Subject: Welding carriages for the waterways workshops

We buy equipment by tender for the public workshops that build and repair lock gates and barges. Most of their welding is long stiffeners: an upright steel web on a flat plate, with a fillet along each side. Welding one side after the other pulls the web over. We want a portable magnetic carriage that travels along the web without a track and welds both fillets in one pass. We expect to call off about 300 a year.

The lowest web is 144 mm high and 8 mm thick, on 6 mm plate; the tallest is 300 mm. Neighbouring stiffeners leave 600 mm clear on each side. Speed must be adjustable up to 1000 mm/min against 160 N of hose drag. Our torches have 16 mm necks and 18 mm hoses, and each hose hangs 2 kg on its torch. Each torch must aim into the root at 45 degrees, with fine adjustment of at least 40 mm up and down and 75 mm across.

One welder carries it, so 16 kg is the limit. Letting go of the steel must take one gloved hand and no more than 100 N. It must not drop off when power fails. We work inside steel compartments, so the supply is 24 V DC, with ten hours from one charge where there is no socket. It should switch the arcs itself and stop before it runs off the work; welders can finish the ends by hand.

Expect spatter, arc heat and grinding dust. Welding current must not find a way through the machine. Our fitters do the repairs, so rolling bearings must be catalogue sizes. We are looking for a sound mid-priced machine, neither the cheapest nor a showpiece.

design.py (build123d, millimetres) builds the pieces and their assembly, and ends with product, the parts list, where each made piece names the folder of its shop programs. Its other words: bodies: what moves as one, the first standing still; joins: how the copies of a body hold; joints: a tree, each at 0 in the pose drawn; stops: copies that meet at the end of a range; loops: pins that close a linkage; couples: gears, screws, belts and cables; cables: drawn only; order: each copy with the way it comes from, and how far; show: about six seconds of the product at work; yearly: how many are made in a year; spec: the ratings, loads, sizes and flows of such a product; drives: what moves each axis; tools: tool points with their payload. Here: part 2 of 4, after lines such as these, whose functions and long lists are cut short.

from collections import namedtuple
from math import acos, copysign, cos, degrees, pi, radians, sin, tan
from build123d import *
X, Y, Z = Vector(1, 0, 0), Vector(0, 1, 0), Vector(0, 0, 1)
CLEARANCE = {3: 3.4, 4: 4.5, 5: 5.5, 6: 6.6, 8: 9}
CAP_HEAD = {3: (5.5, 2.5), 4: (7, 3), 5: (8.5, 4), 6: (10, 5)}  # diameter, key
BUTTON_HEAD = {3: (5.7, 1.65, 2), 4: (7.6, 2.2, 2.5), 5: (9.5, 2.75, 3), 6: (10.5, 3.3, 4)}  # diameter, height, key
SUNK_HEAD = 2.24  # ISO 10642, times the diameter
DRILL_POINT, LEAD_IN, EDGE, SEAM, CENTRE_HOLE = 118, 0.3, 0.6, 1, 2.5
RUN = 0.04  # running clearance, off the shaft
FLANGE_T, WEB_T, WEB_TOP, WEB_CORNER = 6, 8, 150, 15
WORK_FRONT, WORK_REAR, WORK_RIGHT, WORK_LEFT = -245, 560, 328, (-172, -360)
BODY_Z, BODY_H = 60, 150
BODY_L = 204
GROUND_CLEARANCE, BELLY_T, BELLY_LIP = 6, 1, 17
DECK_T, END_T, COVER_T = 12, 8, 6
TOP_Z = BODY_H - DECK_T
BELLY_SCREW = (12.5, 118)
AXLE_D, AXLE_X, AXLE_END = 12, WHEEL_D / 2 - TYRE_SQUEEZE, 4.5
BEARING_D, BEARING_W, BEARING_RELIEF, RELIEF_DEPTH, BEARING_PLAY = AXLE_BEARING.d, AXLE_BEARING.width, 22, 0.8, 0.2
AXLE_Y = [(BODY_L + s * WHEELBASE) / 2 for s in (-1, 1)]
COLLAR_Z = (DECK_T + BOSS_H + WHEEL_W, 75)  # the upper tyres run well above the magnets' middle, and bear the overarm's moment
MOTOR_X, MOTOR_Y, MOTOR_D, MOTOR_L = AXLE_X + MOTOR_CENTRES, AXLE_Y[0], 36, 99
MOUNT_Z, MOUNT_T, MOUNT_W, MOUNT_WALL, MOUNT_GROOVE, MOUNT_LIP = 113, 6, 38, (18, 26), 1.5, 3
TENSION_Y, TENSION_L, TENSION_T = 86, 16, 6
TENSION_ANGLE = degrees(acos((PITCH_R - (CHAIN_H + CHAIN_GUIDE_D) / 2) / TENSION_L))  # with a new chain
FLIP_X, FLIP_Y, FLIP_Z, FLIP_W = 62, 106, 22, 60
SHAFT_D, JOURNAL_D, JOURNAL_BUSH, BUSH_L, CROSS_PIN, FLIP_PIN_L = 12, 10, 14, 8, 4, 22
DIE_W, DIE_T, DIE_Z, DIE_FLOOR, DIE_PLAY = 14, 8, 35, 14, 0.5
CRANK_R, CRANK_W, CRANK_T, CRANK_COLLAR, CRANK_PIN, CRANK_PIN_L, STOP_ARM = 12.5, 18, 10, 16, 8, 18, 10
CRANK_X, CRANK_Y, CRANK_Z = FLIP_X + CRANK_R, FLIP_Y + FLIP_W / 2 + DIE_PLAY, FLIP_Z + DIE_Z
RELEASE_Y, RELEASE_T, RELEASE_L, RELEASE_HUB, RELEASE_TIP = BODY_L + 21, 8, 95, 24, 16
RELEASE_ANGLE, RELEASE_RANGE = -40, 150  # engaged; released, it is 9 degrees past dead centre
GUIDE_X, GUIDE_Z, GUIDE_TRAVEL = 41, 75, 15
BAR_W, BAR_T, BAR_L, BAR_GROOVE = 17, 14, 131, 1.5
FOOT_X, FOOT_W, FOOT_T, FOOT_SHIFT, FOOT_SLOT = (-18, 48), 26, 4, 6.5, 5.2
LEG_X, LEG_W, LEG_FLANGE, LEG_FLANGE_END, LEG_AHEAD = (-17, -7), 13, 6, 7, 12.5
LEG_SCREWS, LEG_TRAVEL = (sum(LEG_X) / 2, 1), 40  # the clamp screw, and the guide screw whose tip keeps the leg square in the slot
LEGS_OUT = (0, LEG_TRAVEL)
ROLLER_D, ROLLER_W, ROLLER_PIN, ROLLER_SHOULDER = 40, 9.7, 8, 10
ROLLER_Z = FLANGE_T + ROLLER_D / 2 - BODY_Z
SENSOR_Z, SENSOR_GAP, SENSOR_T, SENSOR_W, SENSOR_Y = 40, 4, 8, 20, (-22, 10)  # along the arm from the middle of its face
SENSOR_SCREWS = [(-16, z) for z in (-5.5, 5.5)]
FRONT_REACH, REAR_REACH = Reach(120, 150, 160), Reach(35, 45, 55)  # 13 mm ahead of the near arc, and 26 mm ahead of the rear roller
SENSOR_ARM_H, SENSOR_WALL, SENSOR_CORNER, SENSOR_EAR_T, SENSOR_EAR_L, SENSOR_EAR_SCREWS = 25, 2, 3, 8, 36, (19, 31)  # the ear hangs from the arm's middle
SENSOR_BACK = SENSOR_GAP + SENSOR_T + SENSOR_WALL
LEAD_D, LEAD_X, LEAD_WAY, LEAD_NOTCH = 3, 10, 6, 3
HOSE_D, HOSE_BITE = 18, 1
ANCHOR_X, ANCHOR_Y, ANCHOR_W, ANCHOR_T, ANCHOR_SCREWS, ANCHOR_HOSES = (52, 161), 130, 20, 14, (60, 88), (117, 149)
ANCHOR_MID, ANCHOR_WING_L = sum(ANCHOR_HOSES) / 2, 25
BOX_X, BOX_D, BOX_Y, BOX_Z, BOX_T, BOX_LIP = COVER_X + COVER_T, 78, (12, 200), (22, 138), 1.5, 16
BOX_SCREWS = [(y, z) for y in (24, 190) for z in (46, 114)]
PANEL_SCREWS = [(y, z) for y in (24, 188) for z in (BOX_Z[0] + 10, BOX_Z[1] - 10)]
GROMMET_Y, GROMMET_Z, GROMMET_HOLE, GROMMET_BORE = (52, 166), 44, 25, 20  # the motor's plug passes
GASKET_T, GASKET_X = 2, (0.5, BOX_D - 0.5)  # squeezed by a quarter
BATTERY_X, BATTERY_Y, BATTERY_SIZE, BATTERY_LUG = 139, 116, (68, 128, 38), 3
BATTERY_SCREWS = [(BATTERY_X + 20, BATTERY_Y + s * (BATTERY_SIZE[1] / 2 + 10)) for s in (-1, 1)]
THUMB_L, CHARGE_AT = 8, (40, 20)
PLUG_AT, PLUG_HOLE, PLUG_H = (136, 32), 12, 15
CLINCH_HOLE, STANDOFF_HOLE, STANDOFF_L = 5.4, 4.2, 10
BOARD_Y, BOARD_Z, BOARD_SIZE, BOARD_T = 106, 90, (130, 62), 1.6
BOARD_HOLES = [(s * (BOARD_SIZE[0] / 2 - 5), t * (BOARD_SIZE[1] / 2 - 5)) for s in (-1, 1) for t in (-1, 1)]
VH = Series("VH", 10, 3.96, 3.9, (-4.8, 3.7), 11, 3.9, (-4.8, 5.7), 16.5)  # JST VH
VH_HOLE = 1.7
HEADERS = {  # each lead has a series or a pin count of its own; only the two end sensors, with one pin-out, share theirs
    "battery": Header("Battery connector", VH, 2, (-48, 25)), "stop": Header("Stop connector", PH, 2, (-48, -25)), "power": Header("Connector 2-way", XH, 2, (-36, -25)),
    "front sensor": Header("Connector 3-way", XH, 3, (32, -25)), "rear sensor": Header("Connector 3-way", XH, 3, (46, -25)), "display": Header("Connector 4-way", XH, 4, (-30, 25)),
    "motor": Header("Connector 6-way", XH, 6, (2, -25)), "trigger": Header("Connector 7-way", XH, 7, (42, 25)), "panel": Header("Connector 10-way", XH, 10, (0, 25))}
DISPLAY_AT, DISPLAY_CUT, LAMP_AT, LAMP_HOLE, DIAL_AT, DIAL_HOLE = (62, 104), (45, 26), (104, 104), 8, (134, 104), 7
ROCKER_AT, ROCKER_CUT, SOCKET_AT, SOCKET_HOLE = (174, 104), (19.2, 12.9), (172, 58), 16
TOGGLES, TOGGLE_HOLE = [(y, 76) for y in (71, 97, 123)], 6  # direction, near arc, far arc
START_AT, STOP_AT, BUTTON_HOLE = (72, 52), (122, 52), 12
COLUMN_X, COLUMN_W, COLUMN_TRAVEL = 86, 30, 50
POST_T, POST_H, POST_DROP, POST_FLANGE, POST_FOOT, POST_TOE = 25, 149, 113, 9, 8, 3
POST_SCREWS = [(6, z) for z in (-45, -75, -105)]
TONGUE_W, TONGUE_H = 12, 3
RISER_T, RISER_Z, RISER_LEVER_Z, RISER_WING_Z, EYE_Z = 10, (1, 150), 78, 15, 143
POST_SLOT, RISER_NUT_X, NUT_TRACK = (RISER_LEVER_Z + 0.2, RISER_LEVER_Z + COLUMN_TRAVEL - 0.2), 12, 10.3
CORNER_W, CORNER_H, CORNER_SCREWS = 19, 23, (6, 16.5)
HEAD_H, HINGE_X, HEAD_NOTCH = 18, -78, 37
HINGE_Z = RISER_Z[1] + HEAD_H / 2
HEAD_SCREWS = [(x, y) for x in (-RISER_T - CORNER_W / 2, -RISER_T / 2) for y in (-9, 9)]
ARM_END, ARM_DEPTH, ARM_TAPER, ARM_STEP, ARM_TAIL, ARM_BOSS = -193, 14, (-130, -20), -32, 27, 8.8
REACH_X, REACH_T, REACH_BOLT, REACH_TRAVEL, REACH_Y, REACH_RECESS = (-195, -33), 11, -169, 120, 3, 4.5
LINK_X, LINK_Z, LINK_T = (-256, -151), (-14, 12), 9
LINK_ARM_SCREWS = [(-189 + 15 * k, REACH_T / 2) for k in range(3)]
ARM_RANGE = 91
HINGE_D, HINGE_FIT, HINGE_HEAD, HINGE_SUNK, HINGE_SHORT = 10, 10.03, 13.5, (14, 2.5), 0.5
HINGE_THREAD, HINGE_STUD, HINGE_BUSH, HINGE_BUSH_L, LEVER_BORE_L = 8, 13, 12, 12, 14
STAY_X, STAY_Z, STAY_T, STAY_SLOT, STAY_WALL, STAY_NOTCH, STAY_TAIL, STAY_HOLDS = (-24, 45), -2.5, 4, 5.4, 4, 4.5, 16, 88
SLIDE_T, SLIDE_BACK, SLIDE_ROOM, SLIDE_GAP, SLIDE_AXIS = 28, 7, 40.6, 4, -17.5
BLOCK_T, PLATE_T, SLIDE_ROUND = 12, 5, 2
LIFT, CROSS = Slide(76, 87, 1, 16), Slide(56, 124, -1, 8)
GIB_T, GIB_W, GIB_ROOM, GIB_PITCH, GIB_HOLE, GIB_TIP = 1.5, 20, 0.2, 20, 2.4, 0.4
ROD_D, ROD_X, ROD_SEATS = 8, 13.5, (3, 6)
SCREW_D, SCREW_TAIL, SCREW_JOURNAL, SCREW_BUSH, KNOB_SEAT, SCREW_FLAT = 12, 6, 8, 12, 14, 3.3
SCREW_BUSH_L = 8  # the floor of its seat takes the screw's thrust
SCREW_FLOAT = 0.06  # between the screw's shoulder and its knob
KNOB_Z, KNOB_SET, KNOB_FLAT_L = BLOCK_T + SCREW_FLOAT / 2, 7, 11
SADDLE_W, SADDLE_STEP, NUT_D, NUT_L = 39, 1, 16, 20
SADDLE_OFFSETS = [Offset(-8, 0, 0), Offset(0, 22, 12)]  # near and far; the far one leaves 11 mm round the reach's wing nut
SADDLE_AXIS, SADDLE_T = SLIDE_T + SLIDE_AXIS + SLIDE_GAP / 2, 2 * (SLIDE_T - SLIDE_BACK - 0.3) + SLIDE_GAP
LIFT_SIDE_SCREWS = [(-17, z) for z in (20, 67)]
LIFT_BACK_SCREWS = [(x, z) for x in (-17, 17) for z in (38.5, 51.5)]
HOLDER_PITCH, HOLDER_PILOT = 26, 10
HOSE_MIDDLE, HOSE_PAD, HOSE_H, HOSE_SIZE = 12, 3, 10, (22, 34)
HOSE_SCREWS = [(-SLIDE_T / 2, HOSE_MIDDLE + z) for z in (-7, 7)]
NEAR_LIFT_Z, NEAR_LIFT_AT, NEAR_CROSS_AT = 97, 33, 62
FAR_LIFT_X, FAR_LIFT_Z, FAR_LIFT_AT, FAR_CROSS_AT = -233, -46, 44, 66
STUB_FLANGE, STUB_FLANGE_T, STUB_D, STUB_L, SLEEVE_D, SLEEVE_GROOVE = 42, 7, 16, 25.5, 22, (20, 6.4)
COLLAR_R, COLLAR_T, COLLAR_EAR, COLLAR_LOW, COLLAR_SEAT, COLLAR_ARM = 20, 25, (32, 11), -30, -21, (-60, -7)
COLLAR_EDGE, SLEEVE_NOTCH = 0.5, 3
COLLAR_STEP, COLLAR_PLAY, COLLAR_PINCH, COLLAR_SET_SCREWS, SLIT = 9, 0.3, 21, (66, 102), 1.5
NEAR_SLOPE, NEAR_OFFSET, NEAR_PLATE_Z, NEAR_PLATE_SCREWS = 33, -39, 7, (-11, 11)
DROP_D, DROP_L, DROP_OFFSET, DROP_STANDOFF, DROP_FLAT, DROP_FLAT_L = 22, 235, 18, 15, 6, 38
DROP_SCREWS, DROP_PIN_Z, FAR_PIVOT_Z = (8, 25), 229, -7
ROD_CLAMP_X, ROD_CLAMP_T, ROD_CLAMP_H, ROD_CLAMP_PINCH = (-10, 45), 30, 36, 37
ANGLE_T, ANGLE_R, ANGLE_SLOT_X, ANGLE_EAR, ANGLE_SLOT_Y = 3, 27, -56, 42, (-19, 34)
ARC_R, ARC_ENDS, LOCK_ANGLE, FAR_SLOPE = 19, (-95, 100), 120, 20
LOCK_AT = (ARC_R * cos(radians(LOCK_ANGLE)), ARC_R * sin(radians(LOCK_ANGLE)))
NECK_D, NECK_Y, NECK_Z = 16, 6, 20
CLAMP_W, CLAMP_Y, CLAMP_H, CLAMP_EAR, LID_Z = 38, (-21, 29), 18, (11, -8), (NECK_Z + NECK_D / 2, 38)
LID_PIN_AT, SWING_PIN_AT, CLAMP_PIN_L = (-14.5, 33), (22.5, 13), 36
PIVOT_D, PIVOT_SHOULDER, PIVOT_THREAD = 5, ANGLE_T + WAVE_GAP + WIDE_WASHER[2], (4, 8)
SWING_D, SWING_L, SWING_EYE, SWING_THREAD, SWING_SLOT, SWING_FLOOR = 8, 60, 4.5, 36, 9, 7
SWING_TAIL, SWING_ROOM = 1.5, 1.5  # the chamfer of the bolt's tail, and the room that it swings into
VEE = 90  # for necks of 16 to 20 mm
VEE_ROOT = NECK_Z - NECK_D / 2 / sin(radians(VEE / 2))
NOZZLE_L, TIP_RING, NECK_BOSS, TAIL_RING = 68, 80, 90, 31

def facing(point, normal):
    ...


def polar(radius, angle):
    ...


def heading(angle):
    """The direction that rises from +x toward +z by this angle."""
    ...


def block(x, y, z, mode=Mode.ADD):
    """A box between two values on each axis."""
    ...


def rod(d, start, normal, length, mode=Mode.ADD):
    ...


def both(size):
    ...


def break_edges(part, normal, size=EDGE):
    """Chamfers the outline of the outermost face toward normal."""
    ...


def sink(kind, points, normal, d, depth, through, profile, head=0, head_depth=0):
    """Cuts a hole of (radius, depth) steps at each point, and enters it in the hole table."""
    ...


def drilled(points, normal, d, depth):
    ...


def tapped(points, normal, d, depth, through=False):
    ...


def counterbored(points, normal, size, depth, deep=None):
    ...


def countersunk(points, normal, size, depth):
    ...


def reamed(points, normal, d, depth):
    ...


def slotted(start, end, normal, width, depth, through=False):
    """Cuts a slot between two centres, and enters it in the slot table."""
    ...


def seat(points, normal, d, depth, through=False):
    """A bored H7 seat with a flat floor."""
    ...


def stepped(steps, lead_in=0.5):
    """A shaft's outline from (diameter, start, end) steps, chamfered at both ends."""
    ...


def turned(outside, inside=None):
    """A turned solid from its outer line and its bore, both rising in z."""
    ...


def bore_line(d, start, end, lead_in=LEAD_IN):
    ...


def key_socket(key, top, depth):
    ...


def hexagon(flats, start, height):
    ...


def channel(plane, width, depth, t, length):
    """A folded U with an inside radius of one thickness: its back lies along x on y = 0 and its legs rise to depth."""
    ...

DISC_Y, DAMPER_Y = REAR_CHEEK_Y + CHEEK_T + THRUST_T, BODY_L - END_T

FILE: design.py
def make_roller_leg():
    """Its top lies on z = 0, under the foot. Set out, both rollers run 59 mm from the web: clear of the bead, and outside the carriage's centre of mass."""
    axle = ROLLER_Z + FOOT_T
    with BuildPart() as part:
        with BuildSketch(Plane.XZ):
            Polygon((LEG_X[0], 0), (LEG_X[0], axle - 9), (LEG_X[1], axle - 9), (LEG_X[1], -LEG_FLANGE), (LEG_FLANGE_END, -LEG_FLANGE), (LEG_FLANGE_END, 0), align=None)
        extrude(amount=LEG_W / 2, both=True)
        tapped([(LEG_SCREWS[0], 0, 0)], Z, 5, 9.5)
        tapped([(LEG_SCREWS[1], 0, 0)], Z, 5, LEG_FLANGE, through=True)
        tapped([(LEG_X[0], 0, axle)], -X, 6, LEG_X[1] - LEG_X[0], through=True)
    return part.part


ROLLER_LINE, ROLLER_BORE = stepped([(ROLLER_D, 0, ROLLER_W)], 1), bore_line(ROLLER_PIN, 0, ROLLER_W)


def make_guide_roller():
    with BuildPart() as part:
        turned(ROLLER_LINE, ROLLER_BORE)
    return part.part


# ---------------------------------------------------------------- end sensors and hose anchor

def sensor_arm(reach, down):
    """Along y from its root, with its ear on the side that lies down. It is open only toward the web, so its walls keep spatter and the arc's heat off sensor and lead."""
    pocket = (reach.least + SENSOR_Y[0] - SENSOR_CORNER, reach.most + SENSOR_Y[1] + SENSOR_CORNER)
    length, low, ear = pocket[1] + SENSOR_WALL, down * SENSOR_ARM_H / 2, down * SENSOR_EAR_L
    with BuildSketch(Plane.YZ.offset(SENSOR_GAP)) as outline:
        Polygon((0, ear), (SENSOR_EAR_T, ear), (SENSOR_EAR_T, low), (length, low), (length, -low), (0, -low), align=None)
        fillet(outline.vertices().sort_by_distance((SENSOR_EAR_T, low, 0))[0], SENSOR_CORNER)
    extrude(outline.sketch, BELLY_LIP - SENSOR_GAP, dir=X)
    block((SENSOR_BACK, BELLY_LIP), (SENSOR_EAR_T + SENSOR_CORNER, length), both(2 * SENSOR_EAR_L), Mode.SUBTRACT)
    with BuildSketch(Plane.YZ.offset(SENSOR_GAP)) as room:
        with Locations((sum(pocket) / 2, 0)):
            RectangleRounded(pocket[1] - pocket[0], SENSOR_W + 0.2, SENSOR_CORNER)
        Rectangle(pocket[0], LEAD_WAY, align=(Align.MIN, Align.CENTER))
    extrude(room.sketch, SENSOR_T, mode=Mode.SUBTRACT)
    for y, z in SENSOR_SCREWS:
        slotted(*[Vector(SENSOR_BACK, at + y, z) for at in (reach.least, reach.most)], X, CLEARANCE[3], SENSOR_WALL, through=True)
    drilled([(BELLY_SCREW[0], 0, down * z) for z in SENSOR_EAR_SCREWS], -Y, CLEARANCE[3], SENSOR_EAR_T)


def make_front_sensor_arm():
    with BuildPart() as part:
        sensor_arm(FRONT_REACH, 1)
    return part.part


def make_rear_sensor_arm():
    with BuildPart() as part:
        sensor_arm(REAR_REACH, -1)
    return part.part


def make_end_sensor():
    """Its PTFE face lies on x = 0, 4 mm from the web, and its assured range is 6.5 mm. It may lie flush in metal, and bears 100 C."""
    with BuildPart() as part:
        block((0, SENSOR_T), SENSOR_Y, both(SENSOR_W))
        fillet(part.edges().filter_by(Axis.X), 1.5)
        for y, z in SENSOR_SCREWS:
            rod(3, (SENSOR_T, y, z), -X, SENSOR_T - 2, Mode.SUBTRACT)
    return part.part


def anchor_jaw(x, side):
    """One jaw, above or below z = 0. Each groove is less than half a hose deep, so the wing screw squeezes the hoses."""
    block(x, both(ANCHOR_W), (0, side * ANCHOR_T))
    for at in ANCHOR_HOSES:
        rod(HOSE_D, (at, -ANCHOR_W / 2, -side * HOSE_BITE), Y, ANCHOR_W, Mode.SUBTRACT)


def make_hose_anchor():
    """Both hoses are clamped here, with slack to the torches, so their drag acts 53 mm under the tyres' line and within 149 mm of the web.
    It then takes 175 N to unload a roller, and 270 N to peel an axle off, which is more than the drive can pull."""
    with BuildPart() as part:
        anchor_jaw(ANCHOR_X, -1)
        counterbored([(x, 0, -ANCHOR_T) for x in ANCHOR_SCREWS], -Z, 5, ANCHOR_T)
        drilled([(ANCHOR_MID, 0, -ANCHOR_T)], -Z, CLEARANCE[5], ANCHOR_T)
    return part.part


def make_anchor_cap():
    """Its inner end lies beside the cover, which keeps it from turning."""
    with BuildPart() as part:
        anchor_jaw((BOX_X + 0.5, ANCHOR_X[1]), 1)
        tapped([(ANCHOR_MID, 0, ANCHOR_T)], Z, 5, ANCHOR_T, through=True)
    return part.part


# ---------------------------------------------------------------- controls

def make_control_box():
    """A folded C; the panel closes its front and ends."""
    height, middle, length = BOX_Z[1] - BOX_Z[0], sum(BOX_Z) / 2, BOX_Y[1] - BOX_Y[0]
    with BuildPart() as part:
        with BuildSketch(Plane.XZ.offset(-BOX_Y[0])):
            with Locations((BOX_D / 2, middle)):
                RectangleRounded(BOX_D, height, 2 * BOX_T)
                RectangleRounded(BOX_D - 2 * BOX_T, height - 2 * BOX_T, BOX_T, mode=Mode.SUBTRACT)
            with Locations((BOX_D, middle)):
                Rectangle(BOX_D, height - 2 * BOX_LIP, mode=Mode.SUBTRACT)
        extrude(amount=-length)
        drilled([(0, y, z) for y, z in BOX_SCREWS], -X, CLEARANCE[4], BOX_T)
        drilled([(0, y, GROMMET_Z) for y in GROMMET_Y], -X, GROMMET_HOLE, BOX_T)
        drilled([(0, BOARD_Y + u, BOARD_Z + v) for u, v in BOARD_HOLES], -X, STANDOFF_HOLE, BOX_T)
        drilled([(BOX_D, y, z) for y, z in PANEL_SCREWS], X, CLINCH_HOLE, BOX_T)
        drilled([(x - BOX_X, y, BOX_Z[1]) for x, y in BATTERY_SCREWS], Z, CLINCH_HOLE, BOX_T)
        drilled([(PLUG_AT[0] - BOX_X, PLUG_AT[1], BOX_Z[1])], Z, PLUG_HOLE + 0.2, BOX_T)
    return part.part


PANEL_W, PANEL_LEG = BOX_Y[1] - BOX_Y[0] + 4 * BOX_T, BOX_D + BOX_T - 0.5
PANEL_HOLES = [
    *[(at, CLEARANCE[4]) for at in PANEL_SCREWS],
    *[(at, d + 0.2) for at, d in [(LAMP_AT, LAMP_HOLE), (DIAL_AT, DIAL_HOLE), (SOCKET_AT, SOCKET_HOLE), (START_AT, BUTTON_HOLE), (STOP_AT, BUTTON_HOLE), *[(at, TOGGLE_HOLE) for at in TOGGLES]]]]
PANEL_WINDOWS = [(DISPLAY_AT, DISPLAY_CUT), (ROCKER_AT, ROCKER_CUT)]


def make_panel():
    with BuildPart() as part:
        channel(Plane((0, sum(BOX_Y) / 2, BOX_Z[0]), x_dir=Y, z_dir=Z), PANEL_W, PANEL_LEG, BOX_T, BOX_Z[1] - BOX_Z[0])
        with BuildSketch(Plane.YZ):
            for at, d in PANEL_HOLES:
                with Locations(at):
                    Circle(d / 2)
            for at, size in PANEL_WINDOWS:
                with Locations(at):
                    Rectangle(*size)
        extrude(amount=-BOX_T, mode=Mode.SUBTRACT)
    return part.part


def make_end_gasket():
    """Stuck inside one end of the panel, it closes that end of the box against dust."""
    with BuildPart() as part:
        block(GASKET_X, BOX_Z, (0, GASKET_T))
    return part.part


def make_controller_board():
    with BuildPart() as part:
        with BuildSketch():
            Rectangle(*BOARD_SIZE)
            with Locations(*BOARD_HOLES):
                Circle(1.6, mode=Mode.SUBTRACT)
            with Locations(HEADERS["battery"].at), GridLocations(VH.pitch, 0, HEADERS["battery"].ways, 1):
                Circle(VH_HOLE / 2, mode=Mode.SUBTRACT)
        extrude(amount=BOARD_T)
    return part.part


def make_header(series, ways):
    """A JST header with its keyed plug."""
    length = (ways - 1) * series.pitch
    with BuildPart() as part:
        block(both(length + series.ends), series.across, (0, series.height))
        block(both(length + series.plug_ends), series.plug_across, (series.height, series.mated))
    return part.part


def make_battery():
    """It is charged in place through its own socket, or changed by two thumb screws and its plug."""
    width, length, height = BATTERY_SIZE
    with BuildPart() as part:
        block(both(width), both(length), (0, height))
        fillet(part.edges().filter_by(Axis.Z), 4)
        break_edges(part, Z, 1.5)
        for x in (-12, -4, 4, 12):
            block((x - 2, x + 2), (-length / 2 + 12, length / 2 - 12), (height, height + 3))
        for x, y in BATTERY_SCREWS:
            block((x - BATTERY_X - 8, x - BATTERY_X + 8), (0, y - BATTERY_Y + copysign(6, y - BATTERY_Y)), (0, BATTERY_LUG))
            rod(CLEARANCE[4], (x - BATTERY_X, y - BATTERY_Y, 0), Z, BATTERY_LUG, Mode.SUBTRACT)
        socket = Vector(width / 2 + 2, *CHARGE_AT)  # for a barrel plug 5.5 x 2.1
        rod(10, socket, -X, 2)
        rod(5.7, socket, -X, 9, Mode.SUBTRACT)
        rod(2, socket - X, -X, 8)
    return part.part


def make_thumb_screw():
    """DIN 464 M4; its shank points to -z."""
    with BuildPart() as part:
        turned([*shank(4, THUMB_L), (2, 0), (4, 0), (4, 6), (7.6, 6), (8, 6.4), (8, 9.1), (7.6, 9.5)])
    return part.part


def make_panel_part(thread, behind, front):
    """A round fitting that goes in from the front: a threaded barrel, and an outline above the panel."""
    with BuildPart() as part:
        turned([(thread / 2 - 1, -behind - 4), (thread / 2 - 1, -behind), (thread / 2, -behind), (thread / 2, 0), *front])
    return part.part


def make_thin_nut(thread, flats, height=2.5):
    with BuildPart() as part:
        hexagon(flats, 0, height)
        rod(thread, (0, 0, 0), Z, height, Mode.SUBTRACT)
    return part.part


def make_potentiometer():
    """Goes in from behind; its shoulder lies on z = 0."""
    with BuildPart() as part:
        turned([(8.5, -10), (8.5, 0), (DIAL_HOLE / 2, 0), (DIAL_HOLE / 2, 6), (3, 6), (3, 15)])
    return part.part


def make_dial():
    with BuildPart() as part:
        turned([(11, 0), (11, 2), (8, 3), (7, 14)], [(3, 0), (3, 8), (0, 8), (0, 14)])
        block((0, 8), both(1), (13.5, 14), Mode.SUBTRACT)
    return part.part


def make_display():
    width, height = DISPLAY_CUT
    with BuildPart() as part:
        block(both(width + 3), both(height + 3), (0, 2))
        block(both(width - 0.2), both(height - 0.2), (-18, 0))
        block(both(width - 7), both(height - 9), (1.6, 2), Mode.SUBTRACT)
        for side in (-1, 1):
            block((side * (width / 2 - 1), side * (width / 2 + 0.5)), both(8), (-BOX_T - 2, -BOX_T))
    return part.part


def make_rocker_switch():
    with BuildPart() as part:
        block(both(21), both(15), (0, 2))
        block(both(19), both(12.7), (-11, 0))
        block(both(7.8), both(4.8), (-17, -11))
        with BuildSketch(Plane.XZ):
            Polygon((-8, 2), (8, 2), (8, 5), (-8, 3), align=None)
        extrude(amount=5, both=True)
    return part.part


def make_toggle_switch():
    with BuildPart() as part:
        block(both(13), both(8), (-10, 0))
        block(both(10), both(0.8), (-15, -10))
        turned([(TOGGLE_HOLE / 2, 0), (TOGGLE_HOLE / 2, 7), (1.35, 7), (1.65, 15.5), (0.8, 16.7)])
    return part.part


def make_grommet():
    with BuildPart() as part:
        r = GROMMET_HOLE / 2
        turned([(r + 1, -2), (r + 2, 0), (r, 0), (r, BOX_T), (r + 2, BOX_T), (r + 1, BOX_T + 2)], bore_line(GROMMET_BORE, -2, BOX_T + 2, 1))
    return part.part


def make_clinch_nut():
    with BuildPart() as part:
        turned([(CLINCH_HOLE / 2, -0.9), (CLINCH_HOLE / 2, 0), (3.95, 0), (3.95, 2)], [(2, -0.9), (2, 2)])
    return part.part


# ---------------------------------------------------------------- column and overarm

COLUMN_Y = both(COLUMN_W)
POST_SIDE_SCREWS = [(y + SLIDE_T - COLUMN_W / 2, NEAR_LIFT_Z + z - BODY_Z - BODY_H) for y, z in LIFT_SIDE_SCREWS]


def make_column_post():
    flange, foot = POST_T - POST_FLANGE, COLUMN_Y[1] - POST_FOOT
    with BuildPart() as part:
        with BuildSketch(Plane.XZ) as outline:
            Polygon((0, 0), (flange, 0), (flange, -POST_DROP), (POST_T, -POST_DROP), (POST_T, POST_H), (0, POST_H), align=None)
            fillet(outline.vertices().sort_by_distance((flange, 0, 0))[0], 4.5)
        extrude(amount=COLUMN_W / 2, both=True)
        block((-POST_TOE, flange), (foot, COLUMN_Y[1]), (-POST_DROP, 0))
        block((-POST_TOE, TONGUE_H), both(TONGUE_W), (0, POST_H), Mode.SUBTRACT)
        countersunk([(x, foot, z) for x, z in POST_SCREWS], -Y, 5, POST_FOOT)
        drilled([(POST_T, y, z) for y, z in POST_SIDE_SCREWS], X, CLEARANCE[5], POST_FLANGE)
        for x, beyond, width in ((0, 0, CLEARANCE[6]), (RISER_NUT_X, 2, NUT_TRACK)):  # for the lever's stud and its nut
            with BuildSketch(Plane.YZ.offset(x)):
                SlotCenterPoint((0, sum(POST_SLOT) / 2), (0, POST_SLOT[1] + beyond), width)
            extrude(amount=POST_T, mode=Mode.SUBTRACT)
        tapped([(POST_T, 0, EYE_Z)], X, 4, 10)
    return part.part


def make_column_riser():
    """Slides up the post and carries the head; its lever and its wing screw both go up with it."""
    tongue = TONGUE_H - 0.2
    with BuildPart() as part:
        block((-RISER_T, 0), COLUMN_Y, RISER_Z)
        chamfer(part.edges().filter_by(Axis.Z).group_by(Axis.X)[-1], SEAM)
        block((0, tongue), both(TONGUE_W - 0.1), RISER_Z)
        drilled([(-RISER_T, 0, RISER_LEVER_Z)], -X, CLEARANCE[6], RISER_T + tongue)
        tapped([(-RISER_T, 0, RISER_WING_Z)], -X, 5, RISER_T + tongue, through=True)
        tapped([(-RISER_T, 0, RISER_Z[1] - z) for z in CORNER_SCREWS], -X, 4, RISER_T + tongue, through=True)
        tapped([(x, y, RISER_Z[1]) for x, y in HEAD_SCREWS[2:]], Z, 5, 14)
    return part.part


def make_corner_block():
    with BuildPart() as part:
        block((-RISER_T - CORNER_W, -RISER_T), COLUMN_Y, (-CORNER_H, 0))
        break_edges(part, -X)
        counterbored([(-RISER_T - CORNER_W, 0, -z) for z in CORNER_SCREWS], -X, 4, CORNER_W)
        tapped([(x, y, 0) for x, y in HEAD_SCREWS[:2]], Z, 5, 14)
    return part.part


def make_column_head():
    """The fixed arm, about the hinge. The swing arm laps its rear half, and its tail stops under the front ledge."""
    half, end = HEAD_H / 2, POST_T - HINGE_X
    with BuildPart() as part:
        with BuildSketch(Plane.XZ):
            Circle(half)
            Rectangle(end, HEAD_H, align=(Align.MIN, Align.CENTER))
        extrude(amount=-COLUMN_W / 2)
        with BuildSketch(Plane.XZ) as front:
            Polygon((half, 0), (HEAD_NOTCH, 0), (HEAD_NOTCH, -half), (end, -half), (end, half), (half, half), align=None)
            fillet(front.vertices().sort_by_distance((HEAD_NOTCH, 0, 0))[0], 3)
        extrude(amount=COLUMN_W / 2)
        rod(HINGE_SUNK[0], (0, COLUMN_Y[1], 0), -Y, HINGE_SUNK[1], Mode.SUBTRACT)
        chamfer(part.faces().sort_by(Axis.Y)[-1].inner_wires()[0].edges(), 0.8)
        reamed([(0, COLUMN_Y[1] - HINGE_SUNK[1], 0)], Y, HINGE_D, COLUMN_W / 2 - HINGE_SUNK[1])
        counterbored([(x - HINGE_X, y, half) for x, y in HEAD_SCREWS], Z, 5, HEAD_H)
        tapped([(STAY_X[1], COLUMN_Y[1], STAY_Z)], Y, PIVOT_THREAD[0], PIVOT_THREAD[1] + 1.5)
    return part.part


def make_swing_arm():
    half = HEAD_H / 2
    with BuildPart() as part:
        with BuildSketch(Plane.XZ):
            Polygon((ARM_END, 0), (ARM_END, -ARM_DEPTH), (ARM_TAPER[0], -ARM_DEPTH), (ARM_TAPER[1], -half), (ARM_TAIL, -half), (ARM_TAIL, 0),
                    (0, 0), (0, ARM_BOSS), (ARM_STEP, ARM_BOSS), (ARM_STEP, 0), align=None)
            Circle(ARM_BOSS)
        extrude(amount=COLUMN_W / 2, both=True)
        block((-half - 3, ARM_TAIL), (0, COLUMN_W), both(2 * HEAD_H), Mode.SUBTRACT)
        with BuildSketch():
            SlotCenterPoint((ARM_END, REACH_Y), (ARM_STEP - TONGUE_W / 2 - 1, REACH_Y), TONGUE_W)
        extrude(amount=-TONGUE_H, mode=Mode.SUBTRACT)
        drilled([(0, 0, 0)], Y, HINGE_D + 0.5, COLUMN_W / 2)
        seat([(0, 0, 0)], Y, HINGE_BUSH, HINGE_BUSH_L + HINGE_SHORT)
        drilled([(REACH_BOLT, REACH_Y, -TONGUE_H)], Z, CLEARANCE[6], ARM_DEPTH - TONGUE_H)
        tapped([(STAY_X[0], COLUMN_Y[1], STAY_Z)], Y, PIVOT_THREAD[0], PIVOT_THREAD[1] + 1.5)
    return part.part


HINGE_SHOULDER = COLUMN_W - HINGE_SHORT
HINGE_L = HINGE_SHOULDER + HINGE_STUD
HINGE_LINE = stepped([(HINGE_HEAD, 0, HINGE_SUNK[1]), (HINGE_FIT, HINGE_SUNK[1], COLUMN_W / 2 - 1), (HINGE_D - RUN, COLUMN_W / 2, HINGE_SHOULDER), (HINGE_THREAD, HINGE_SHOULDER, HINGE_L)])


def make_hinge_pin():
    """Pressed into the head from behind. The arm's bush runs on its plain shank, which ends short of the washer, so the lever clamps the arm"""
    with BuildPart() as part:
        turned(HINGE_LINE)
    return part.part


def stay_span(angle):
    """From the stay's pivot on the arm to its pin on the head, with the arm raised by this angle."""
    return (Vector(STAY_X[0], 0, STAY_Z).rotate(Axis.Y, angle) - Vector(STAY_X[1], 0, STAY_Z)).length


def make_arm_stay():
    """Behind the hinge. With the arm upright its notch drops over the pin; a finger under its tail lifts it off"""
    down, holding, up = stay_span(0), stay_span(STAY_HOLDS), stay_span(ARM_RANGE) - 0.5
    with BuildPart() as part:
        with BuildSketch():
            with Locations((0, 0), (down + STAY_TAIL, 0), (holding, STAY_NOTCH)):
                Circle(STAY_SLOT / 2 + STAY_WALL)
            make_hull()
            Circle(STAY_SLOT / 2, mode=Mode.SUBTRACT)
            SlotCenterPoint(((up + down + 0.5) / 2, 0), (up, 0), STAY_SLOT, mode=Mode.SUBTRACT)
            with Locations(((up + holding) / 2, STAY_NOTCH / 2)):
                RectangleRounded(holding - up + STAY_SLOT, STAY_NOTCH + STAY_SLOT, STAY_SLOT / 2, mode=Mode.SUBTRACT)
        extrude(amount=STAY_T)
    return part.part


def make_sliding_arm():
    middle = (REACH_BOLT + REACH_TRAVEL / 2, REACH_Y)
    with BuildPart() as part:
        block(REACH_X, COLUMN_Y, (0, REACH_T))
        break_edges(part, Z, SEAM)
        block((REACH_X[0], REACH_X[1] - 7), [REACH_Y + y for y in both(TONGUE_W - 0.1)], (0.2 - TONGUE_H, 0))
        with BuildSketch():
            with Locations(middle):
                SlotCenterToCenter(REACH_TRAVEL - 0.4, 6.6)
        extrude(amount=REACH_T, both=True, mode=Mode.SUBTRACT)
        with BuildSketch(Plane.XY.offset(REACH_T)):  # keeps the bolt's head from turning
            with Locations(middle):
                SlotCenterToCenter(REACH_TRAVEL + 6, NUT_TRACK)
        extrude(amount=-REACH_RECESS, mode=Mode.SUBTRACT)
        tapped([(x, COLUMN_Y[0], z) for x, z in LINK_ARM_SCREWS], -Y, 5, 8)
    return part.part

LINK_SCREWS = LINK_ARM_SCREWS + [(FAR_LIFT_X + x, FAR_LIFT_Z + z) for x, z in LIFT_BACK_SCREWS]


def make_link_plate():
    with BuildPart() as part:
        block(LINK_X, (-LINK_T, 0), LINK_Z)
        break_edges(part, -Y)
        counterbored([(x, -LINK_T, z) for x, z in LINK_SCREWS], -Y, 5, LINK_T)
    return part.part


def make_clamp_lever(thread, hub, hub_l, reach, stud=0):
    """An adjustable clamp lever with its handle along x; it has a stud that points to -z, or a tapped bore."""
    rise = reach * tan(radians(15))
    with BuildPart() as part:
        turned([(0.38 * hub, 0), (0.38 * hub, 0.25 * hub_l), (hub / 2, 0.25 * hub_l), (hub / 2, 0.9 * hub_l), (0.42 * hub, hub_l)])
        with BuildSketch(Plane.YZ.offset(0.2 * hub)):
            with Locations((0, 0.68 * hub_l)):
                RectangleRounded(0.66 * hub, 0.5 * hub_l, 0.1 * hub)
        with BuildSketch(Plane.YZ.offset(reach)):
            with Locations((0, 0.68 * hub_l + rise)):
                RectangleRounded(0.5 * hub, 0.28 * hub_l, 0.08 * hub)
        loft()
        rod(0.45 * hub, (0, 0, hub_l), Z, 1.5)
        if stud:
            turned([*shank(thread, stud), (thread / 2, 0)])
        else:
            rod(thread, (0, 0, 0), Z, LEVER_BORE_L, Mode.SUBTRACT)
    return part.part


def make_wing_screw(length):
    """M5; its shank points to -z."""
    with BuildPart() as part:
        turned([(2, -length), (2.5, 0.5 - length), (2.5, 0), (4.5, 0), (3.5, 5)])
        with BuildSketch(Plane.XZ) as wings:
            Polygon((-4, 0.5), (4, 0.5), (13, 5), (12, 11.5), (6, 10), (2.5, 4), (-2.5, 4), (-6, 10), (-12, 11.5), (-13, 5), align=None)
            fillet([v for v in wings.vertices() if abs(v.X) > 5], 2.2)
        extrude(amount=1.1, both=True)
    return part.part


def make_wing_nut():
    with BuildPart() as part:
        turned([(6, 0), (4.8, 7.8)])
        with BuildSketch(Plane.XZ) as wings:
            Polygon((-5, 2.8), (5, 2.8), (15, 13), (13, 15.6), (10, 15.6), (4, 7.8), (-4, 7.8), (-10, 15.6), (-13, 15.6), (-15, 13), align=None)
        extrude(amount=1.2, both=True)
        rod(6, (0, 0, 0), Z, 16, Mode.SUBTRACT)
    return part.part


def make_tether_eye():
    with BuildPart() as part:
        turned([(1.5, -8), (2, -7.5), (2, 0), (4.5, 0), (4.5, 2), (2, 4)])
        with Locations(facing((0, 0, 9.5), Y)):
            Torus(5.5, 1.6)
    return part.part


# ---------------------------------------------------------------- slides

def slide_screws(size):
    return [(s * (size.width + SLIDE_ROOM) / 4, y) for s in (-1, 1) for y in (-5, 5 - SLIDE_T)]


ROD_PLACES = [(x, SLIDE_AXIS) for x in (-ROD_X, ROD_X)]


GIB_BACK = SADDLE_W / 2 + GIB_T


def gib_screws(size):
    """Along the slide; two of them always stand behind the saddle."""
    count = size.length // GIB_PITCH
    return [size.length / 2 + (k - (count - 1) / 2) * GIB_PITCH for k in range(count)]


def slide_outline(size):
    """The section that housing, block and plate share, rounded along the back."""
    with BuildSketch() as outline:
        Rectangle(size.width, SLIDE_T, align=(Align.CENTER, Align.MAX))
        fillet(outline.vertices().group_by(Axis.Y)[-1], SLIDE_ROUND)
    return outline.sketch


def slide_housing(part, size):
    block(both(size.width), (-SLIDE_T, 0), (0, size.length))
    chamfer(part.edges().filter_by(Axis.X).group_by(Axis.Y)[-1], EDGE)
    extrude(slide_outline(size), size.length, mode=Mode.INTERSECT)
    side, wall = size.gib_side, GIB_BACK + GIB_ROOM
    block((-side * SLIDE_ROOM / 2, side * wall), (-SLIDE_T, -SLIDE_BACK), (0, size.length), Mode.SUBTRACT)
    tapped([(side * size.width / 2, SLIDE_AXIS, z) for z in gib_screws(size)], X * side, 4, size.width / 2 - wall, through=True)
    for z, outward in ((0, -Z), (size.length, Z)):
        tapped([(x, y, z) for x, y in slide_screws(size)], outward, 3, 8.5)


def make_lift_housing():
    with BuildPart() as part:
        slide_housing(part, LIFT)
        tapped([(-LIFT.width / 2, y, z) for y, z in LIFT_SIDE_SCREWS], -X, 5, 12.5)
        tapped([(x, 0, z) for x, z in LIFT_BACK_SCREWS], Y, 5, SLIDE_BACK, through=True)
    return part.part


HOLDER_SCREWS = [(x, CROSS.length / 2 + 3) for x in both(HOLDER_PITCH)]
HOLDER_Z = HOLDER_SCREWS[0][1]


def make_cross_housing():
    with BuildPart() as part:
        slide_housing(part, CROSS)
        countersunk([(x, -SLIDE_BACK, z) for x, z in HOLDER_SCREWS], -Y, 5, SLIDE_BACK)
        reamed([(0, 0, HOLDER_Z)], Y, HOLDER_PILOT, SLIDE_BACK)
        tapped([(CROSS.width / 2, y, z) for y, z in HOSE_SCREWS], X, 3, (CROSS.width - SLIDE_ROOM) / 2, through=True)
    return part.part


def slide_block(part, size):
    extrude(slide_outline(size), BLOCK_T)
    break_edges(part, Z)
    seat([(0, SLIDE_AXIS, 0)], -Z, SCREW_BUSH, SCREW_BUSH_L)
    drilled([(0, SLIDE_AXIS, 0)], -Z, CLEARANCE[SCREW_JOURNAL], BLOCK_T)
    seat([(x, y, 0) for x, y in ROD_PLACES], -Z, ROD_D, ROD_SEATS[1] + 0.2)
    counterbored([(x, y, BLOCK_T) for x, y in slide_screws(size)], Z, 3, BLOCK_T)


def make_lift_block():
    with BuildPart() as part:
        slide_block(part, LIFT)
    return part.part


def make_cross_block():
    with BuildPart() as part:
        slide_block(part, CROSS)
    return part.part


def slide_plate(part, size):
    extrude(slide_outline(size), -PLATE_T)
    break_edges(part, -Z)
    reamed([(0, SLIDE_AXIS, 0)], Z, SCREW_TAIL, PLATE_T)
    seat([(x, y, 0) for x, y in ROD_PLACES], Z, ROD_D, ROD_SEATS[0])
    drilled([(x, y, 0) for x, y in slide_screws(size)], Z, CLEARANCE[3], PLATE_T)


def make_lift_plate():
    with BuildPart() as part:
        slide_plate(part, LIFT)
    return part.part


def make_cross_plate():
    with BuildPart() as part:
        slide_plate(part, CROSS)
    return part.part


def gib(size):
    """Its screws press the saddle against the rods, and the rods against their seats, with about 100 N: that takes up all their play and wear.
    The screws' cone points sit in its holes"""
    with BuildSketch() as outline:
        with Locations((size.length / 2, 0)):
            Rectangle(size.length - 2 * GIB_ROOM, GIB_W)
        with Locations(*[(z, 0) for z in gib_screws(size)]):
            Circle(GIB_HOLE / 2, mode=Mode.SUBTRACT)
    extrude(outline.sketch, GIB_T)


def make_lift_gib():
    with BuildPart() as part:
        gib(LIFT)
    return part.part


def make_cross_gib():
    with BuildPart() as part:
        gib(CROSS)
    return part.part


def make_guide_rod(size):
    with BuildPart() as part:
        turned(stepped([(ROD_D - RUN, -ROD_SEATS[0], size.length + ROD_SEATS[1])]))
    return part.part


def screw_line(size):
    start, end, r = 0.3, size.length - SCREW_FLOAT / 2, SCREW_D / 2
    line = stepped([(SCREW_TAIL - RUN, 0.5 - PLATE_T, start), (SCREW_D, start, end), (SCREW_JOURNAL - RUN, end, size.length + KNOB_Z + KNOB_SEAT)])
    return [*line[:3], (r - 1.2, start), (r, start + 1.2), (r, end - 1.2), (r - 1.2, end), *line[5:]]


def lead_screw(size):
    turned(screw_line(size))
    top = size.length + KNOB_Z + KNOB_SEAT
    block((SCREW_FLAT, SCREW_D), both(SCREW_D), (top - KNOB_FLAT_L, top), Mode.SUBTRACT)


def make_lift_screw():
    with BuildPart() as part:
        lead_screw(LIFT)
    return part.part


def make_cross_screw():
    with BuildPart() as part:
        lead_screw(CROSS)
    return part.part


def nut_mouths(shift, rise, back):
    """Where the lift's nut and the cross slide's nut go into a saddle, and from which side."""
    return [(Vector(0, SADDLE_AXIS, rise + SADDLE_W / 2), Z), (Vector(shift - SADDLE_W / 2, -SADDLE_AXIS - back, 0), -X)]


def saddle(shift, rise, back):
    """One half runs on the lift's rods, along z, the other on the cross slide's, along x; their offset centres the strokes on the seam"""
    block(both(SADDLE_W), (-SADDLE_STEP, SADDLE_T / 2), [rise + z for z in both(SADDLE_W)])
    block([shift + x for x in both(SADDLE_W)], (-SADDLE_T / 2 - back, SADDLE_STEP), both(SADDLE_W))
    for mouth, along in nut_mouths(shift, rise, back):
        reamed([mouth + Y.cross(along) * x for x in (-ROD_X, ROD_X)], along, ROD_D, SADDLE_W)
        drilled([mouth], along, SCREW_D + 1, SADDLE_W)
        seat([mouth], along, NUT_D, NUT_L)


def make_near_saddle():
    with BuildPart() as part:
        saddle(*SADDLE_OFFSETS[0])
    return part.part


def make_far_saddle():
    with BuildPart() as part:
        saddle(*SADDLE_OFFSETS[1])
    return part.part


NUT_LINE, NUT_BORE = stepped([(NUT_D + 0.05, -NUT_L, 0)]), [(SCREW_D / 2, -NUT_L), (SCREW_D / 2, 0)]


def make_slide_nut():
    with BuildPart() as part:
        turned(NUT_LINE, NUT_BORE)
    return part.part


def make_lobed_knob(d, height, hub, hub_l, lobes, bore, bore_l, blend=0):
    with BuildPart() as part:
        turned([(hub / 2, 0), (hub / 2, hub_l - blend), (d / 2 - 2, hub_l), (d / 2, hub_l + 2), (d / 2, hub_l + height - 3), (d / 2 - 3, hub_l + height - 0.6), (d / 4, hub_l + height)])
        with BuildSketch(Plane.XY.offset(hub_l - blend)):
            with PolarLocations(d / 2 + 0.68 * d / lobes, lobes, start_angle=180 / lobes):
                Circle(1.1 * d / lobes)
        extrude(amount=height + blend, mode=Mode.SUBTRACT)
        rod(bore, (0, 0, 0), Z, bore_l, Mode.SUBTRACT)
        if bore_l < hub_l + height:
            rod(4, (0, 0, KNOB_SET), X, hub, Mode.SUBTRACT)
    return part.part


def hose_block(part, height):
    block((0, height), *map(both, HOSE_SIZE))
    fillet(part.edges().filter_by(Axis.X), 2)
    drilled([(height, 0, z - HOSE_MIDDLE) for _, z in HOSE_SCREWS], X, CLEARANCE[3], height)


def make_hose_pad():
    with BuildPart() as part:
        hose_block(part, HOSE_PAD)
    return part.part


def make_hose_rest():
    """The far torch's hose is strapped into this saddle on its way to the anchor; it stands on an insulating pad."""
    with BuildPart() as part:
        hose_block(part, HOSE_H)
        rod(20, (HOSE_H + 6, 0, -HOSE_SIZE[1] / 2), Z, HOSE_SIZE[1], Mode.SUBTRACT)
        block((2, 4), both(HOSE_SIZE[0]), both(5), Mode.SUBTRACT)
        for _, z in HOSE_SCREWS:
            rod(6, (3, 0, z - HOSE_MIDDLE), X, HOSE_H, Mode.SUBTRACT)
    return part.part


# ---------------------------------------------------------------- torch holders

STUB_LINE = stepped([(HOLDER_PILOT - RUN, -4, 0), (STUB_FLANGE, 0, STUB_FLANGE_T), (STUB_D - RUN, STUB_FLANGE_T, STUB_FLANGE_T + STUB_L)])
COLLAR_MID = COLLAR_PLAY + COLLAR_T / 2
GROOVE_Z = [COLLAR_MID + z for z in both(SLEEVE_GROOVE[1])]
SLEEVE_LINE = stepped([(SLEEVE_D - RUN, 0, GROOVE_Z[0]), (SLEEVE_GROOVE[0], *GROOVE_Z), (SLEEVE_D - RUN, GROOVE_Z[1], STUB_L)], LEAD_IN)
SLEEVE_BORE = bore_line(STUB_D, 0, STUB_L, 0.5)


def make_stub():
    with BuildPart() as part:
        turned(STUB_LINE)
        tapped([(x, 0, 0) for x, _ in HOLDER_SCREWS], -Z, 5, STUB_FLANGE_T, through=True)
    return part.part


def make_stub_sleeve():
    """Keeps welding current out of the slides; the collar's set screws run in its groove."""
    with BuildPart() as part:
        turned(SLEEVE_LINE, SLEEVE_BORE)
        block((-SLEEVE_D, 0), both(SLEEVE_NOTCH), (STUB_L - SLEEVE_NOTCH, STUB_L), Mode.SUBTRACT)
    return part.part


def make_collar():
    ear_x, ear_y = COLLAR_EAR
    middle = COLLAR_T / 2
    with BuildPart() as part:
        with BuildSketch() as outline:
            Polygon((COLLAR_ARM[0], COLLAR_SEAT), (COLLAR_STEP, COLLAR_SEAT), (COLLAR_STEP, COLLAR_LOW), (ear_x, COLLAR_LOW), (ear_x, ear_y), (0, ear_y), (0, COLLAR_ARM[1]), COLLAR_ARM, align=None)
            Circle(COLLAR_R)
            fillet([outline.vertices().sort_by_distance((*p, 0))[0] for p in ((COLLAR_STEP, COLLAR_SEAT), (COLLAR_R, ear_y), (-COLLAR_R, COLLAR_ARM[1]))], 4.5)
        extrude(amount=COLLAR_T)
        break_edges(part, Z, COLLAR_EDGE)
        seat([(0, 0, 0)], -Z, SLEEVE_D, COLLAR_T, through=True)
        block((0, ear_x), both(SLIT), (0, COLLAR_T), Mode.SUBTRACT)
        sink("counterbore", [(COLLAR_PINCH, ear_y + 3, middle)], Y, CLEARANCE[6], ear_y + 3, True,
             [(5.5, 0), (5.5, 9.5), (CLEARANCE[6] / 2, 9.5), (CLEARANCE[6] / 2, ear_y + 3)], 11, 9.5)
        tapped([(COLLAR_PINCH, -SLIT / 2, middle)], Y, 6, 17)
        for angle in COLLAR_SET_SCREWS:
            tapped([(*polar(COLLAR_R, angle), middle)], Vector(*polar(1, angle), 0), 6, COLLAR_R - SLEEVE_D / 2 + 1, through=True)
        tapped([(NEAR_OFFSET + x, COLLAR_SEAT, NEAR_PLATE_Z) for x in NEAR_PLATE_SCREWS], -Y, 5, 9.5)
    return part.part


def make_rod_clamp():
    """Grips the drop rod behind the far cross slide"""
    with BuildPart() as part:
        block(ROD_CLAMP_X, (0, ROD_CLAMP_T), both(ROD_CLAMP_H))
        seat([(DROP_OFFSET, DROP_STANDOFF, ROD_CLAMP_H / 2)], Z, DROP_D, ROD_CLAMP_H, through=True)
        block((DROP_OFFSET, ROD_CLAMP_X[1]), [DROP_STANDOFF + y for y in both(SLIT)], both(ROD_CLAMP_H), Mode.SUBTRACT)
        counterbored([(ROD_CLAMP_PINCH, ROD_CLAMP_T, 0)], Y, 6, ROD_CLAMP_T - DROP_STANDOFF)
        tapped([(ROD_CLAMP_PINCH, 0, 0)], -Y, 6, DROP_STANDOFF, through=True)
        tapped([(0, 0, z) for z in both(HOLDER_PITCH)], -Y, 5, 10.5)
    return part.part


def make_drop_rod():
    with BuildPart() as part:
        rod(DROP_D, (0, 0, 0), Z, DROP_L)
        block(both(DROP_D), (DROP_FLAT, DROP_D), (0, DROP_FLAT_L), Mode.SUBTRACT)
        tapped([(0, DROP_FLAT, z) for z in DROP_SCREWS], Y, 5, DROP_FLAT + DROP_D / 2, through=True)
        drilled([(0, DROP_D / 2, DROP_PIN_Z)], Y, CROSS_PIN, DROP_D)
    return part.part


def make_angle_plate():
    left, right = ANGLE_SLOT_X - 7, ANGLE_SLOT_X + 10
    with BuildPart() as part:
        with BuildSketch() as outline:
            Polygon((left, -ANGLE_R), (0, -ANGLE_R), (0, ANGLE_R), (right + 10, ANGLE_R), (right, ANGLE_EAR), (left, ANGLE_EAR), align=None)
            fillet(outline.vertices().sort_by_distance((right + 10, ANGLE_R, 0))[0], 18)
            fillet(outline.vertices().filter_by_position(Axis.X, left, right), 4)
            Circle(ANGLE_R)
            Circle(PIVOT_D / 2 + 0.1, mode=Mode.SUBTRACT)
            SlotCenterPoint((ANGLE_SLOT_X, sum(ANGLE_SLOT_Y) / 2), (ANGLE_SLOT_X, ANGLE_SLOT_Y[1]), CLEARANCE[5], mode=Mode.SUBTRACT)
            SlotArc(Edge.make_circle(ARC_R, start_angle=ARC_ENDS[0], end_angle=ARC_ENDS[1]), CLEARANCE[5], mode=Mode.SUBTRACT)
        extrude(amount=ANGLE_T)
    return part.part


def swing_slot(floor, room=0):
    with BuildSketch(Plane.XY.offset(floor)) as slot:
        SlotCenterPoint((0, CLAMP_Y[1]), (0, SWING_PIN_AT[0] - room), SWING_SLOT)
    extrude(slot.sketch, LID_Z[1], mode=Mode.SUBTRACT)


def make_clamp_base():
    """The plies of the laminate stand across the pins."""
    half = (CLAMP_H - VEE_ROOT) * tan(radians(VEE / 2))
    with BuildPart() as part:
        block(both(CLAMP_W), CLAMP_Y, (0, CLAMP_H))
        for side in (-1, 1):
            block((side * CLAMP_EAR[0], side * CLAMP_W / 2), (CLAMP_Y[0], CLAMP_EAR[1]), (0, LID_Z[1]))
        with BuildSketch(Plane.YZ):
            Polygon((NECK_Y - half, CLAMP_H), (NECK_Y, VEE_ROOT), (NECK_Y + half, CLAMP_H), align=None)
        extrude(amount=CLAMP_W, both=True, mode=Mode.SUBTRACT)
        swing_slot(SWING_FLOOR, SWING_ROOM)
        tapped([(0, 0, 0)], -Z, PIVOT_THREAD[0], PIVOT_THREAD[1] + 1.1)
        tapped([(*LOCK_AT, 0)], -Z, 5, 13.3)
        drilled([(CLAMP_W / 2, *at) for at in (LID_PIN_AT, SWING_PIN_AT)], X, CROSS_PIN, CLAMP_W)
    return part.part


def make_clamp_lid():
    knuckle, shoulder = CLAMP_EAR[0] - 0.2, CLAMP_EAR[1] + 3.5
    with BuildPart() as part:
        with BuildSketch(Plane.XY.offset(LID_Z[0])) as outline:
            side = [(knuckle, CLAMP_Y[0] + 1), (knuckle, shoulder), (CLAMP_W / 2, shoulder), (CLAMP_W / 2, CLAMP_Y[1])]
            Polygon(*side, *[(-x, y) for x, y in side[::-1]], align=None)
            fillet([outline.vertices().sort_by_distance((x, shoulder, 0))[0] for x in (-knuckle, knuckle)], 3.2)
        extrude(amount=LID_Z[1] - LID_Z[0])
        swing_slot(LID_Z[0])
        drilled([(knuckle, *LID_PIN_AT)], X, CROSS_PIN + 0.2, 2 * knuckle)
    return part.part


SWING_LINE = [(SWING_D / 2 - SWING_TAIL, -SWING_EYE), (SWING_D / 2, SWING_TAIL - SWING_EYE), *stepped([(SWING_D, -SWING_EYE, SWING_L - SWING_EYE)], 0.8)[2:]]


def make_swing_bolt():
    with BuildPart() as part:
        turned(SWING_LINE)
        drilled([(SWING_D / 2, 0, 0)], X, CROSS_PIN + 0.2, SWING_D)
    return part.part


# ---------------------------------------------------------------- torches, along z from the nozzle's mouth

def neck_corners(legs):
    """The corners of a neck's centre line, and the direction of its tail."""
    corners, angle = [Vector(0, 0, 0)], 90
    for length, turn, _ in legs:
        corners.append(corners[-1] + heading(angle) * length)
        angle -= turn
    return corners, heading(angle)


def make_torch_neck(legs):
    corners, tail = neck_corners(legs)
    with BuildPart() as part:
        with BuildLine():
            start = Z * TIP_RING
            for (_, turn, radius), before, corner, after in zip(legs, corners, corners[1:], corners[2:]):
                way, tangent = (corner - before).normalized(), radius * tan(radians(turn / 2))
                Line(start, corner - way * tangent)
                start = corner + (after - corner).normalized() * tangent
                TangentArc(corner - way * tangent, start, tangent=way)
            Line(start, corners[-1])
        with BuildSketch(Plane.XY.offset(TIP_RING)):
            Circle(NECK_D / 2)
            Circle(2.5, mode=Mode.SUBTRACT)
        sweep()
        turned([(5, TIP_RING - 10), (5, TIP_RING), (10, TIP_RING), (10, NECK_BOSS)], [(2.5, TIP_RING - 10), (2.5, TIP_RING), (6, TIP_RING + 1), (6, NECK_BOSS)])
        rod(10, corners[-1], -tail, 11, Mode.SUBTRACT)
    return part.part


def make_tip_holder():
    with BuildPart() as part:
        turned([(5, 28), (5, 56), (6, 56), (6, NOZZLE_L), (10, NOZZLE_L), (10, TIP_RING)], [(3, 28), (3, 36), (2, 36), (2, NOZZLE_L + 1), (5, NOZZLE_L + 1), (5, TIP_RING)])
        rod(2, (-6, 0, 42), X, 12, Mode.SUBTRACT)
        rod(5, (0, 0, NOZZLE_L + 6), Y, 10, Mode.SUBTRACT)
    return part.part


def make_nozzle():
    with BuildPart() as part:
        turned([(8, 0), (10.6, 26), (11, 26), (11, 40), (9.4, 42), (10, 43), (10, NOZZLE_L)], [(6.8, 0), (8.5, 24), (8.5, 38), (7.5, 40), (7.5, 56), (6, 56), (6, NOZZLE_L)])
    return part.part


def make_contact_tip():
    with BuildPart() as part:
        turned([(2, -2), (3.5, 4), (3.5, 28), (3, 28), (3, 35)], [(0.65, -2), (0.65, 35)])
    return part.part


def make_torch_tail():
    with BuildPart() as part:
        turned([(5, -10), (5, 0), (6, 0), (5.8, TAIL_RING - 1.3), (4, TAIL_RING - 1.3), (4, TAIL_RING + 1.3), (5.3, TAIL_RING + 1.3), (5, 56), (4.2, 58)], [(2.5, -10), (2.5, 58)])
        rod(2, (0, -6, TAIL_RING + 6), Y, 12, Mode.SUBTRACT)
    return part.part


def make_o_ring():
    with BuildPart() as part:
        Torus(5, 1)
    return part.part


def make_workpiece():
    with BuildPart() as part:
        with BuildSketch():
            Polygon((WORK_LEFT[0], WORK_FRONT), (WORK_RIGHT, WORK_FRONT), (WORK_RIGHT, WORK_REAR), (WORK_LEFT[1], WORK_REAR), align=None)
        extrude(amount=FLANGE_T)
        block((-WEB_T, 0), (WORK_FRONT, WORK_REAR), (FLANGE_T, WEB_TOP))
        fillet(part.edges().filter_by(Axis.X).group_by(Axis.Z)[-1], WEB_CORNER)
    return part.part


# ---------------------------------------------------------------- screws and pins

def shank(d, length):
    return [(d / 2 - 0.1 * d, -length), (d / 2, 0.1 * d - length)]


def make_cap_screw(d, length):
    head, key = CAP_HEAD[d]
    with BuildPart() as part:
        turned([*shank(d, length), (d / 2, 0), (head / 2, 0), (head / 2, 0.9 * d), (head / 2 - 0.1 * d, d)])
        key_socket(key, d, 0.55 * d)
    return part.part


def make_button_screw(d, length):
    head, height, key = BUTTON_HEAD[d]
    with BuildPart() as part:
        turned([*shank(d, length), (d / 2, 0), (head / 2, 0), (head / 2, 0.15 * height), (0.42 * head, 0.55 * height), (0.26 * head, height)])
        key_socket(key, height, 0.6 * height)
    return part.part


def make_sunk_screw(d, length):
    with BuildPart() as part:
        turned([*shank(d, length), (d / 2, (1 - SUNK_HEAD) * d / 2), (SUNK_HEAD * d / 2, 0)])
        key_socket(BUTTON_HEAD[d][2], 0, 0.44 * d)
    return part.part


def make_set_screw(d, length):
    with BuildPart() as part:
        turned([*shank(d, length), (d / 2, 0)])
        key_socket(d / 2, 0, 0.45 * d)
    return part.part


def make_gib_screw(length):
    """M4, with a cone point."""
    with BuildPart() as part:
        turned([(GIB_TIP / 2, -length), (2, 2 - GIB_TIP / 2 - length), (2, 0)])
        key_socket(2, 0, 1.8)
    return part.part


def make_hex_bolt(d, length, flats, height):
    with BuildPart() as part:
        turned([*shank(d, length), (d / 2, 0)])
        hexagon(flats, 0, height)
    return part.part


def make_dowel(d, length):
    with BuildPart() as part:
        turned(stepped([(d, 0, length)], 0.1 * d))
    return part.part


def make_shoulder_screw(d, shoulder, thread, length, head, height, key):
    """The shoulder stands on z = 0."""
    with BuildPart() as part:
        turned([*shank(thread, length), (thread / 2, 0), ((d - RUN) / 2, 0), ((d - RUN) / 2, shoulder), (head / 2, shoulder), (head / 2, shoulder + height)])
        key_socket(key, shoulder + height, 0.55 * height)
    return part.part


def make_spring_pin(length):
    """ISO 8752, as fitted in a drilled hole."""
    with BuildPart() as part:
        turned(stepped([(CROSS_PIN, 0, length)], 0.4), [(0.3 * CROSS_PIN, 0), (0.3 * CROSS_PIN, length)])
    return part.part


# ---------------------------------------------------------------- where the groups stand

def frame(origin, x_dir, z_dir):
    return Plane(origin=Vector(origin), x_dir=x_dir, z_dir=z_dir).location


def point(place, at=(0, 0, 0)):
    return (place * Pos(at)).position


def way(place, direction):
    return point(place, direction) - point(place)


BODY = Pos(0, 0, BODY_Z)
AXLES = [BODY * Pos(AXLE_X, y, 0) for y in AXLE_Y]
WHEELS = [axle * place for axle in AXLES for place in (frame(Z * COLLAR_Z[0], X, -Z), Pos(Z * COLLAR_Z[1]))]
BEARINGS = [axle * Pos(0, 0, z) for z in (DECK_T - BEARING_W, TOP_Z) for axle in AXLES]
MOTOR = BODY * Pos(MOTOR_X, MOTOR_Y, MOUNT_Z)
FLIP = BODY * Pos(FLIP_X, FLIP_Y, FLIP_Z)
CRANK = BODY * frame((CRANK_X, CRANK_Y, CRANK_Z), -X, Y)
DIE = CRANK * Pos(CRANK_R, 0, -DIE_PLAY - DIE_T)
DAMPER = BODY * Pos(CRANK_X, DAMPER_Y, CRANK_Z)
RELEASE = BODY * frame((CRANK_X, RELEASE_Y, CRANK_Z), heading(RELEASE_ANGLE), Y)
TENSION = BODY * Pos(AXLE_X, TENSION_Y, TOP_Z - TENSION_T) * Rot(0, 0, TENSION_ANGLE)
ENDS = [(0, -Y), (BODY_L, Y)]
GUIDES = [BODY * Pos(GUIDE_X, 0, 0), BODY * Pos(GUIDE_X, BODY_L, 0) * Rot(0, 0, 180)]
FEET = [BODY * Pos(GUIDE_X, y + outward.Y * BAR_T / 2, -FOOT_T) for y, outward in ENDS]
LEGS = [foot * Pos(out, outward.Y * LEG_AHEAD, 0) for foot, out, (_, outward) in zip(FEET, LEGS_OUT, ENDS)]
ROLLERS = [leg * facing((LEG_X[0], 0, ROLLER_Z + FOOT_T), -X) for leg in LEGS]
SENSOR_ARMS = [BODY * frame((0, y + outward.Y * BELLY_T, SENSOR_Z), X, X.cross(outward)) for y, outward in ENDS]
SENSORS = [arm * Pos(SENSOR_GAP, reach.set, 0) for arm, reach in zip(SENSOR_ARMS, (FRONT_REACH, REAR_REACH))]
ANCHOR = BODY * Pos(0, ANCHOR_Y, 0)
BOARD = BODY * frame((BOX_X + STANDOFF_L, BOARD_Y, BOARD_Z), Y, X)
COLUMN = Pos(COLUMN_X, -COLUMN_W / 2, BODY_Z + BODY_H)
ARM = COLUMN * Pos(HINGE_X, 0, HINGE_Z)
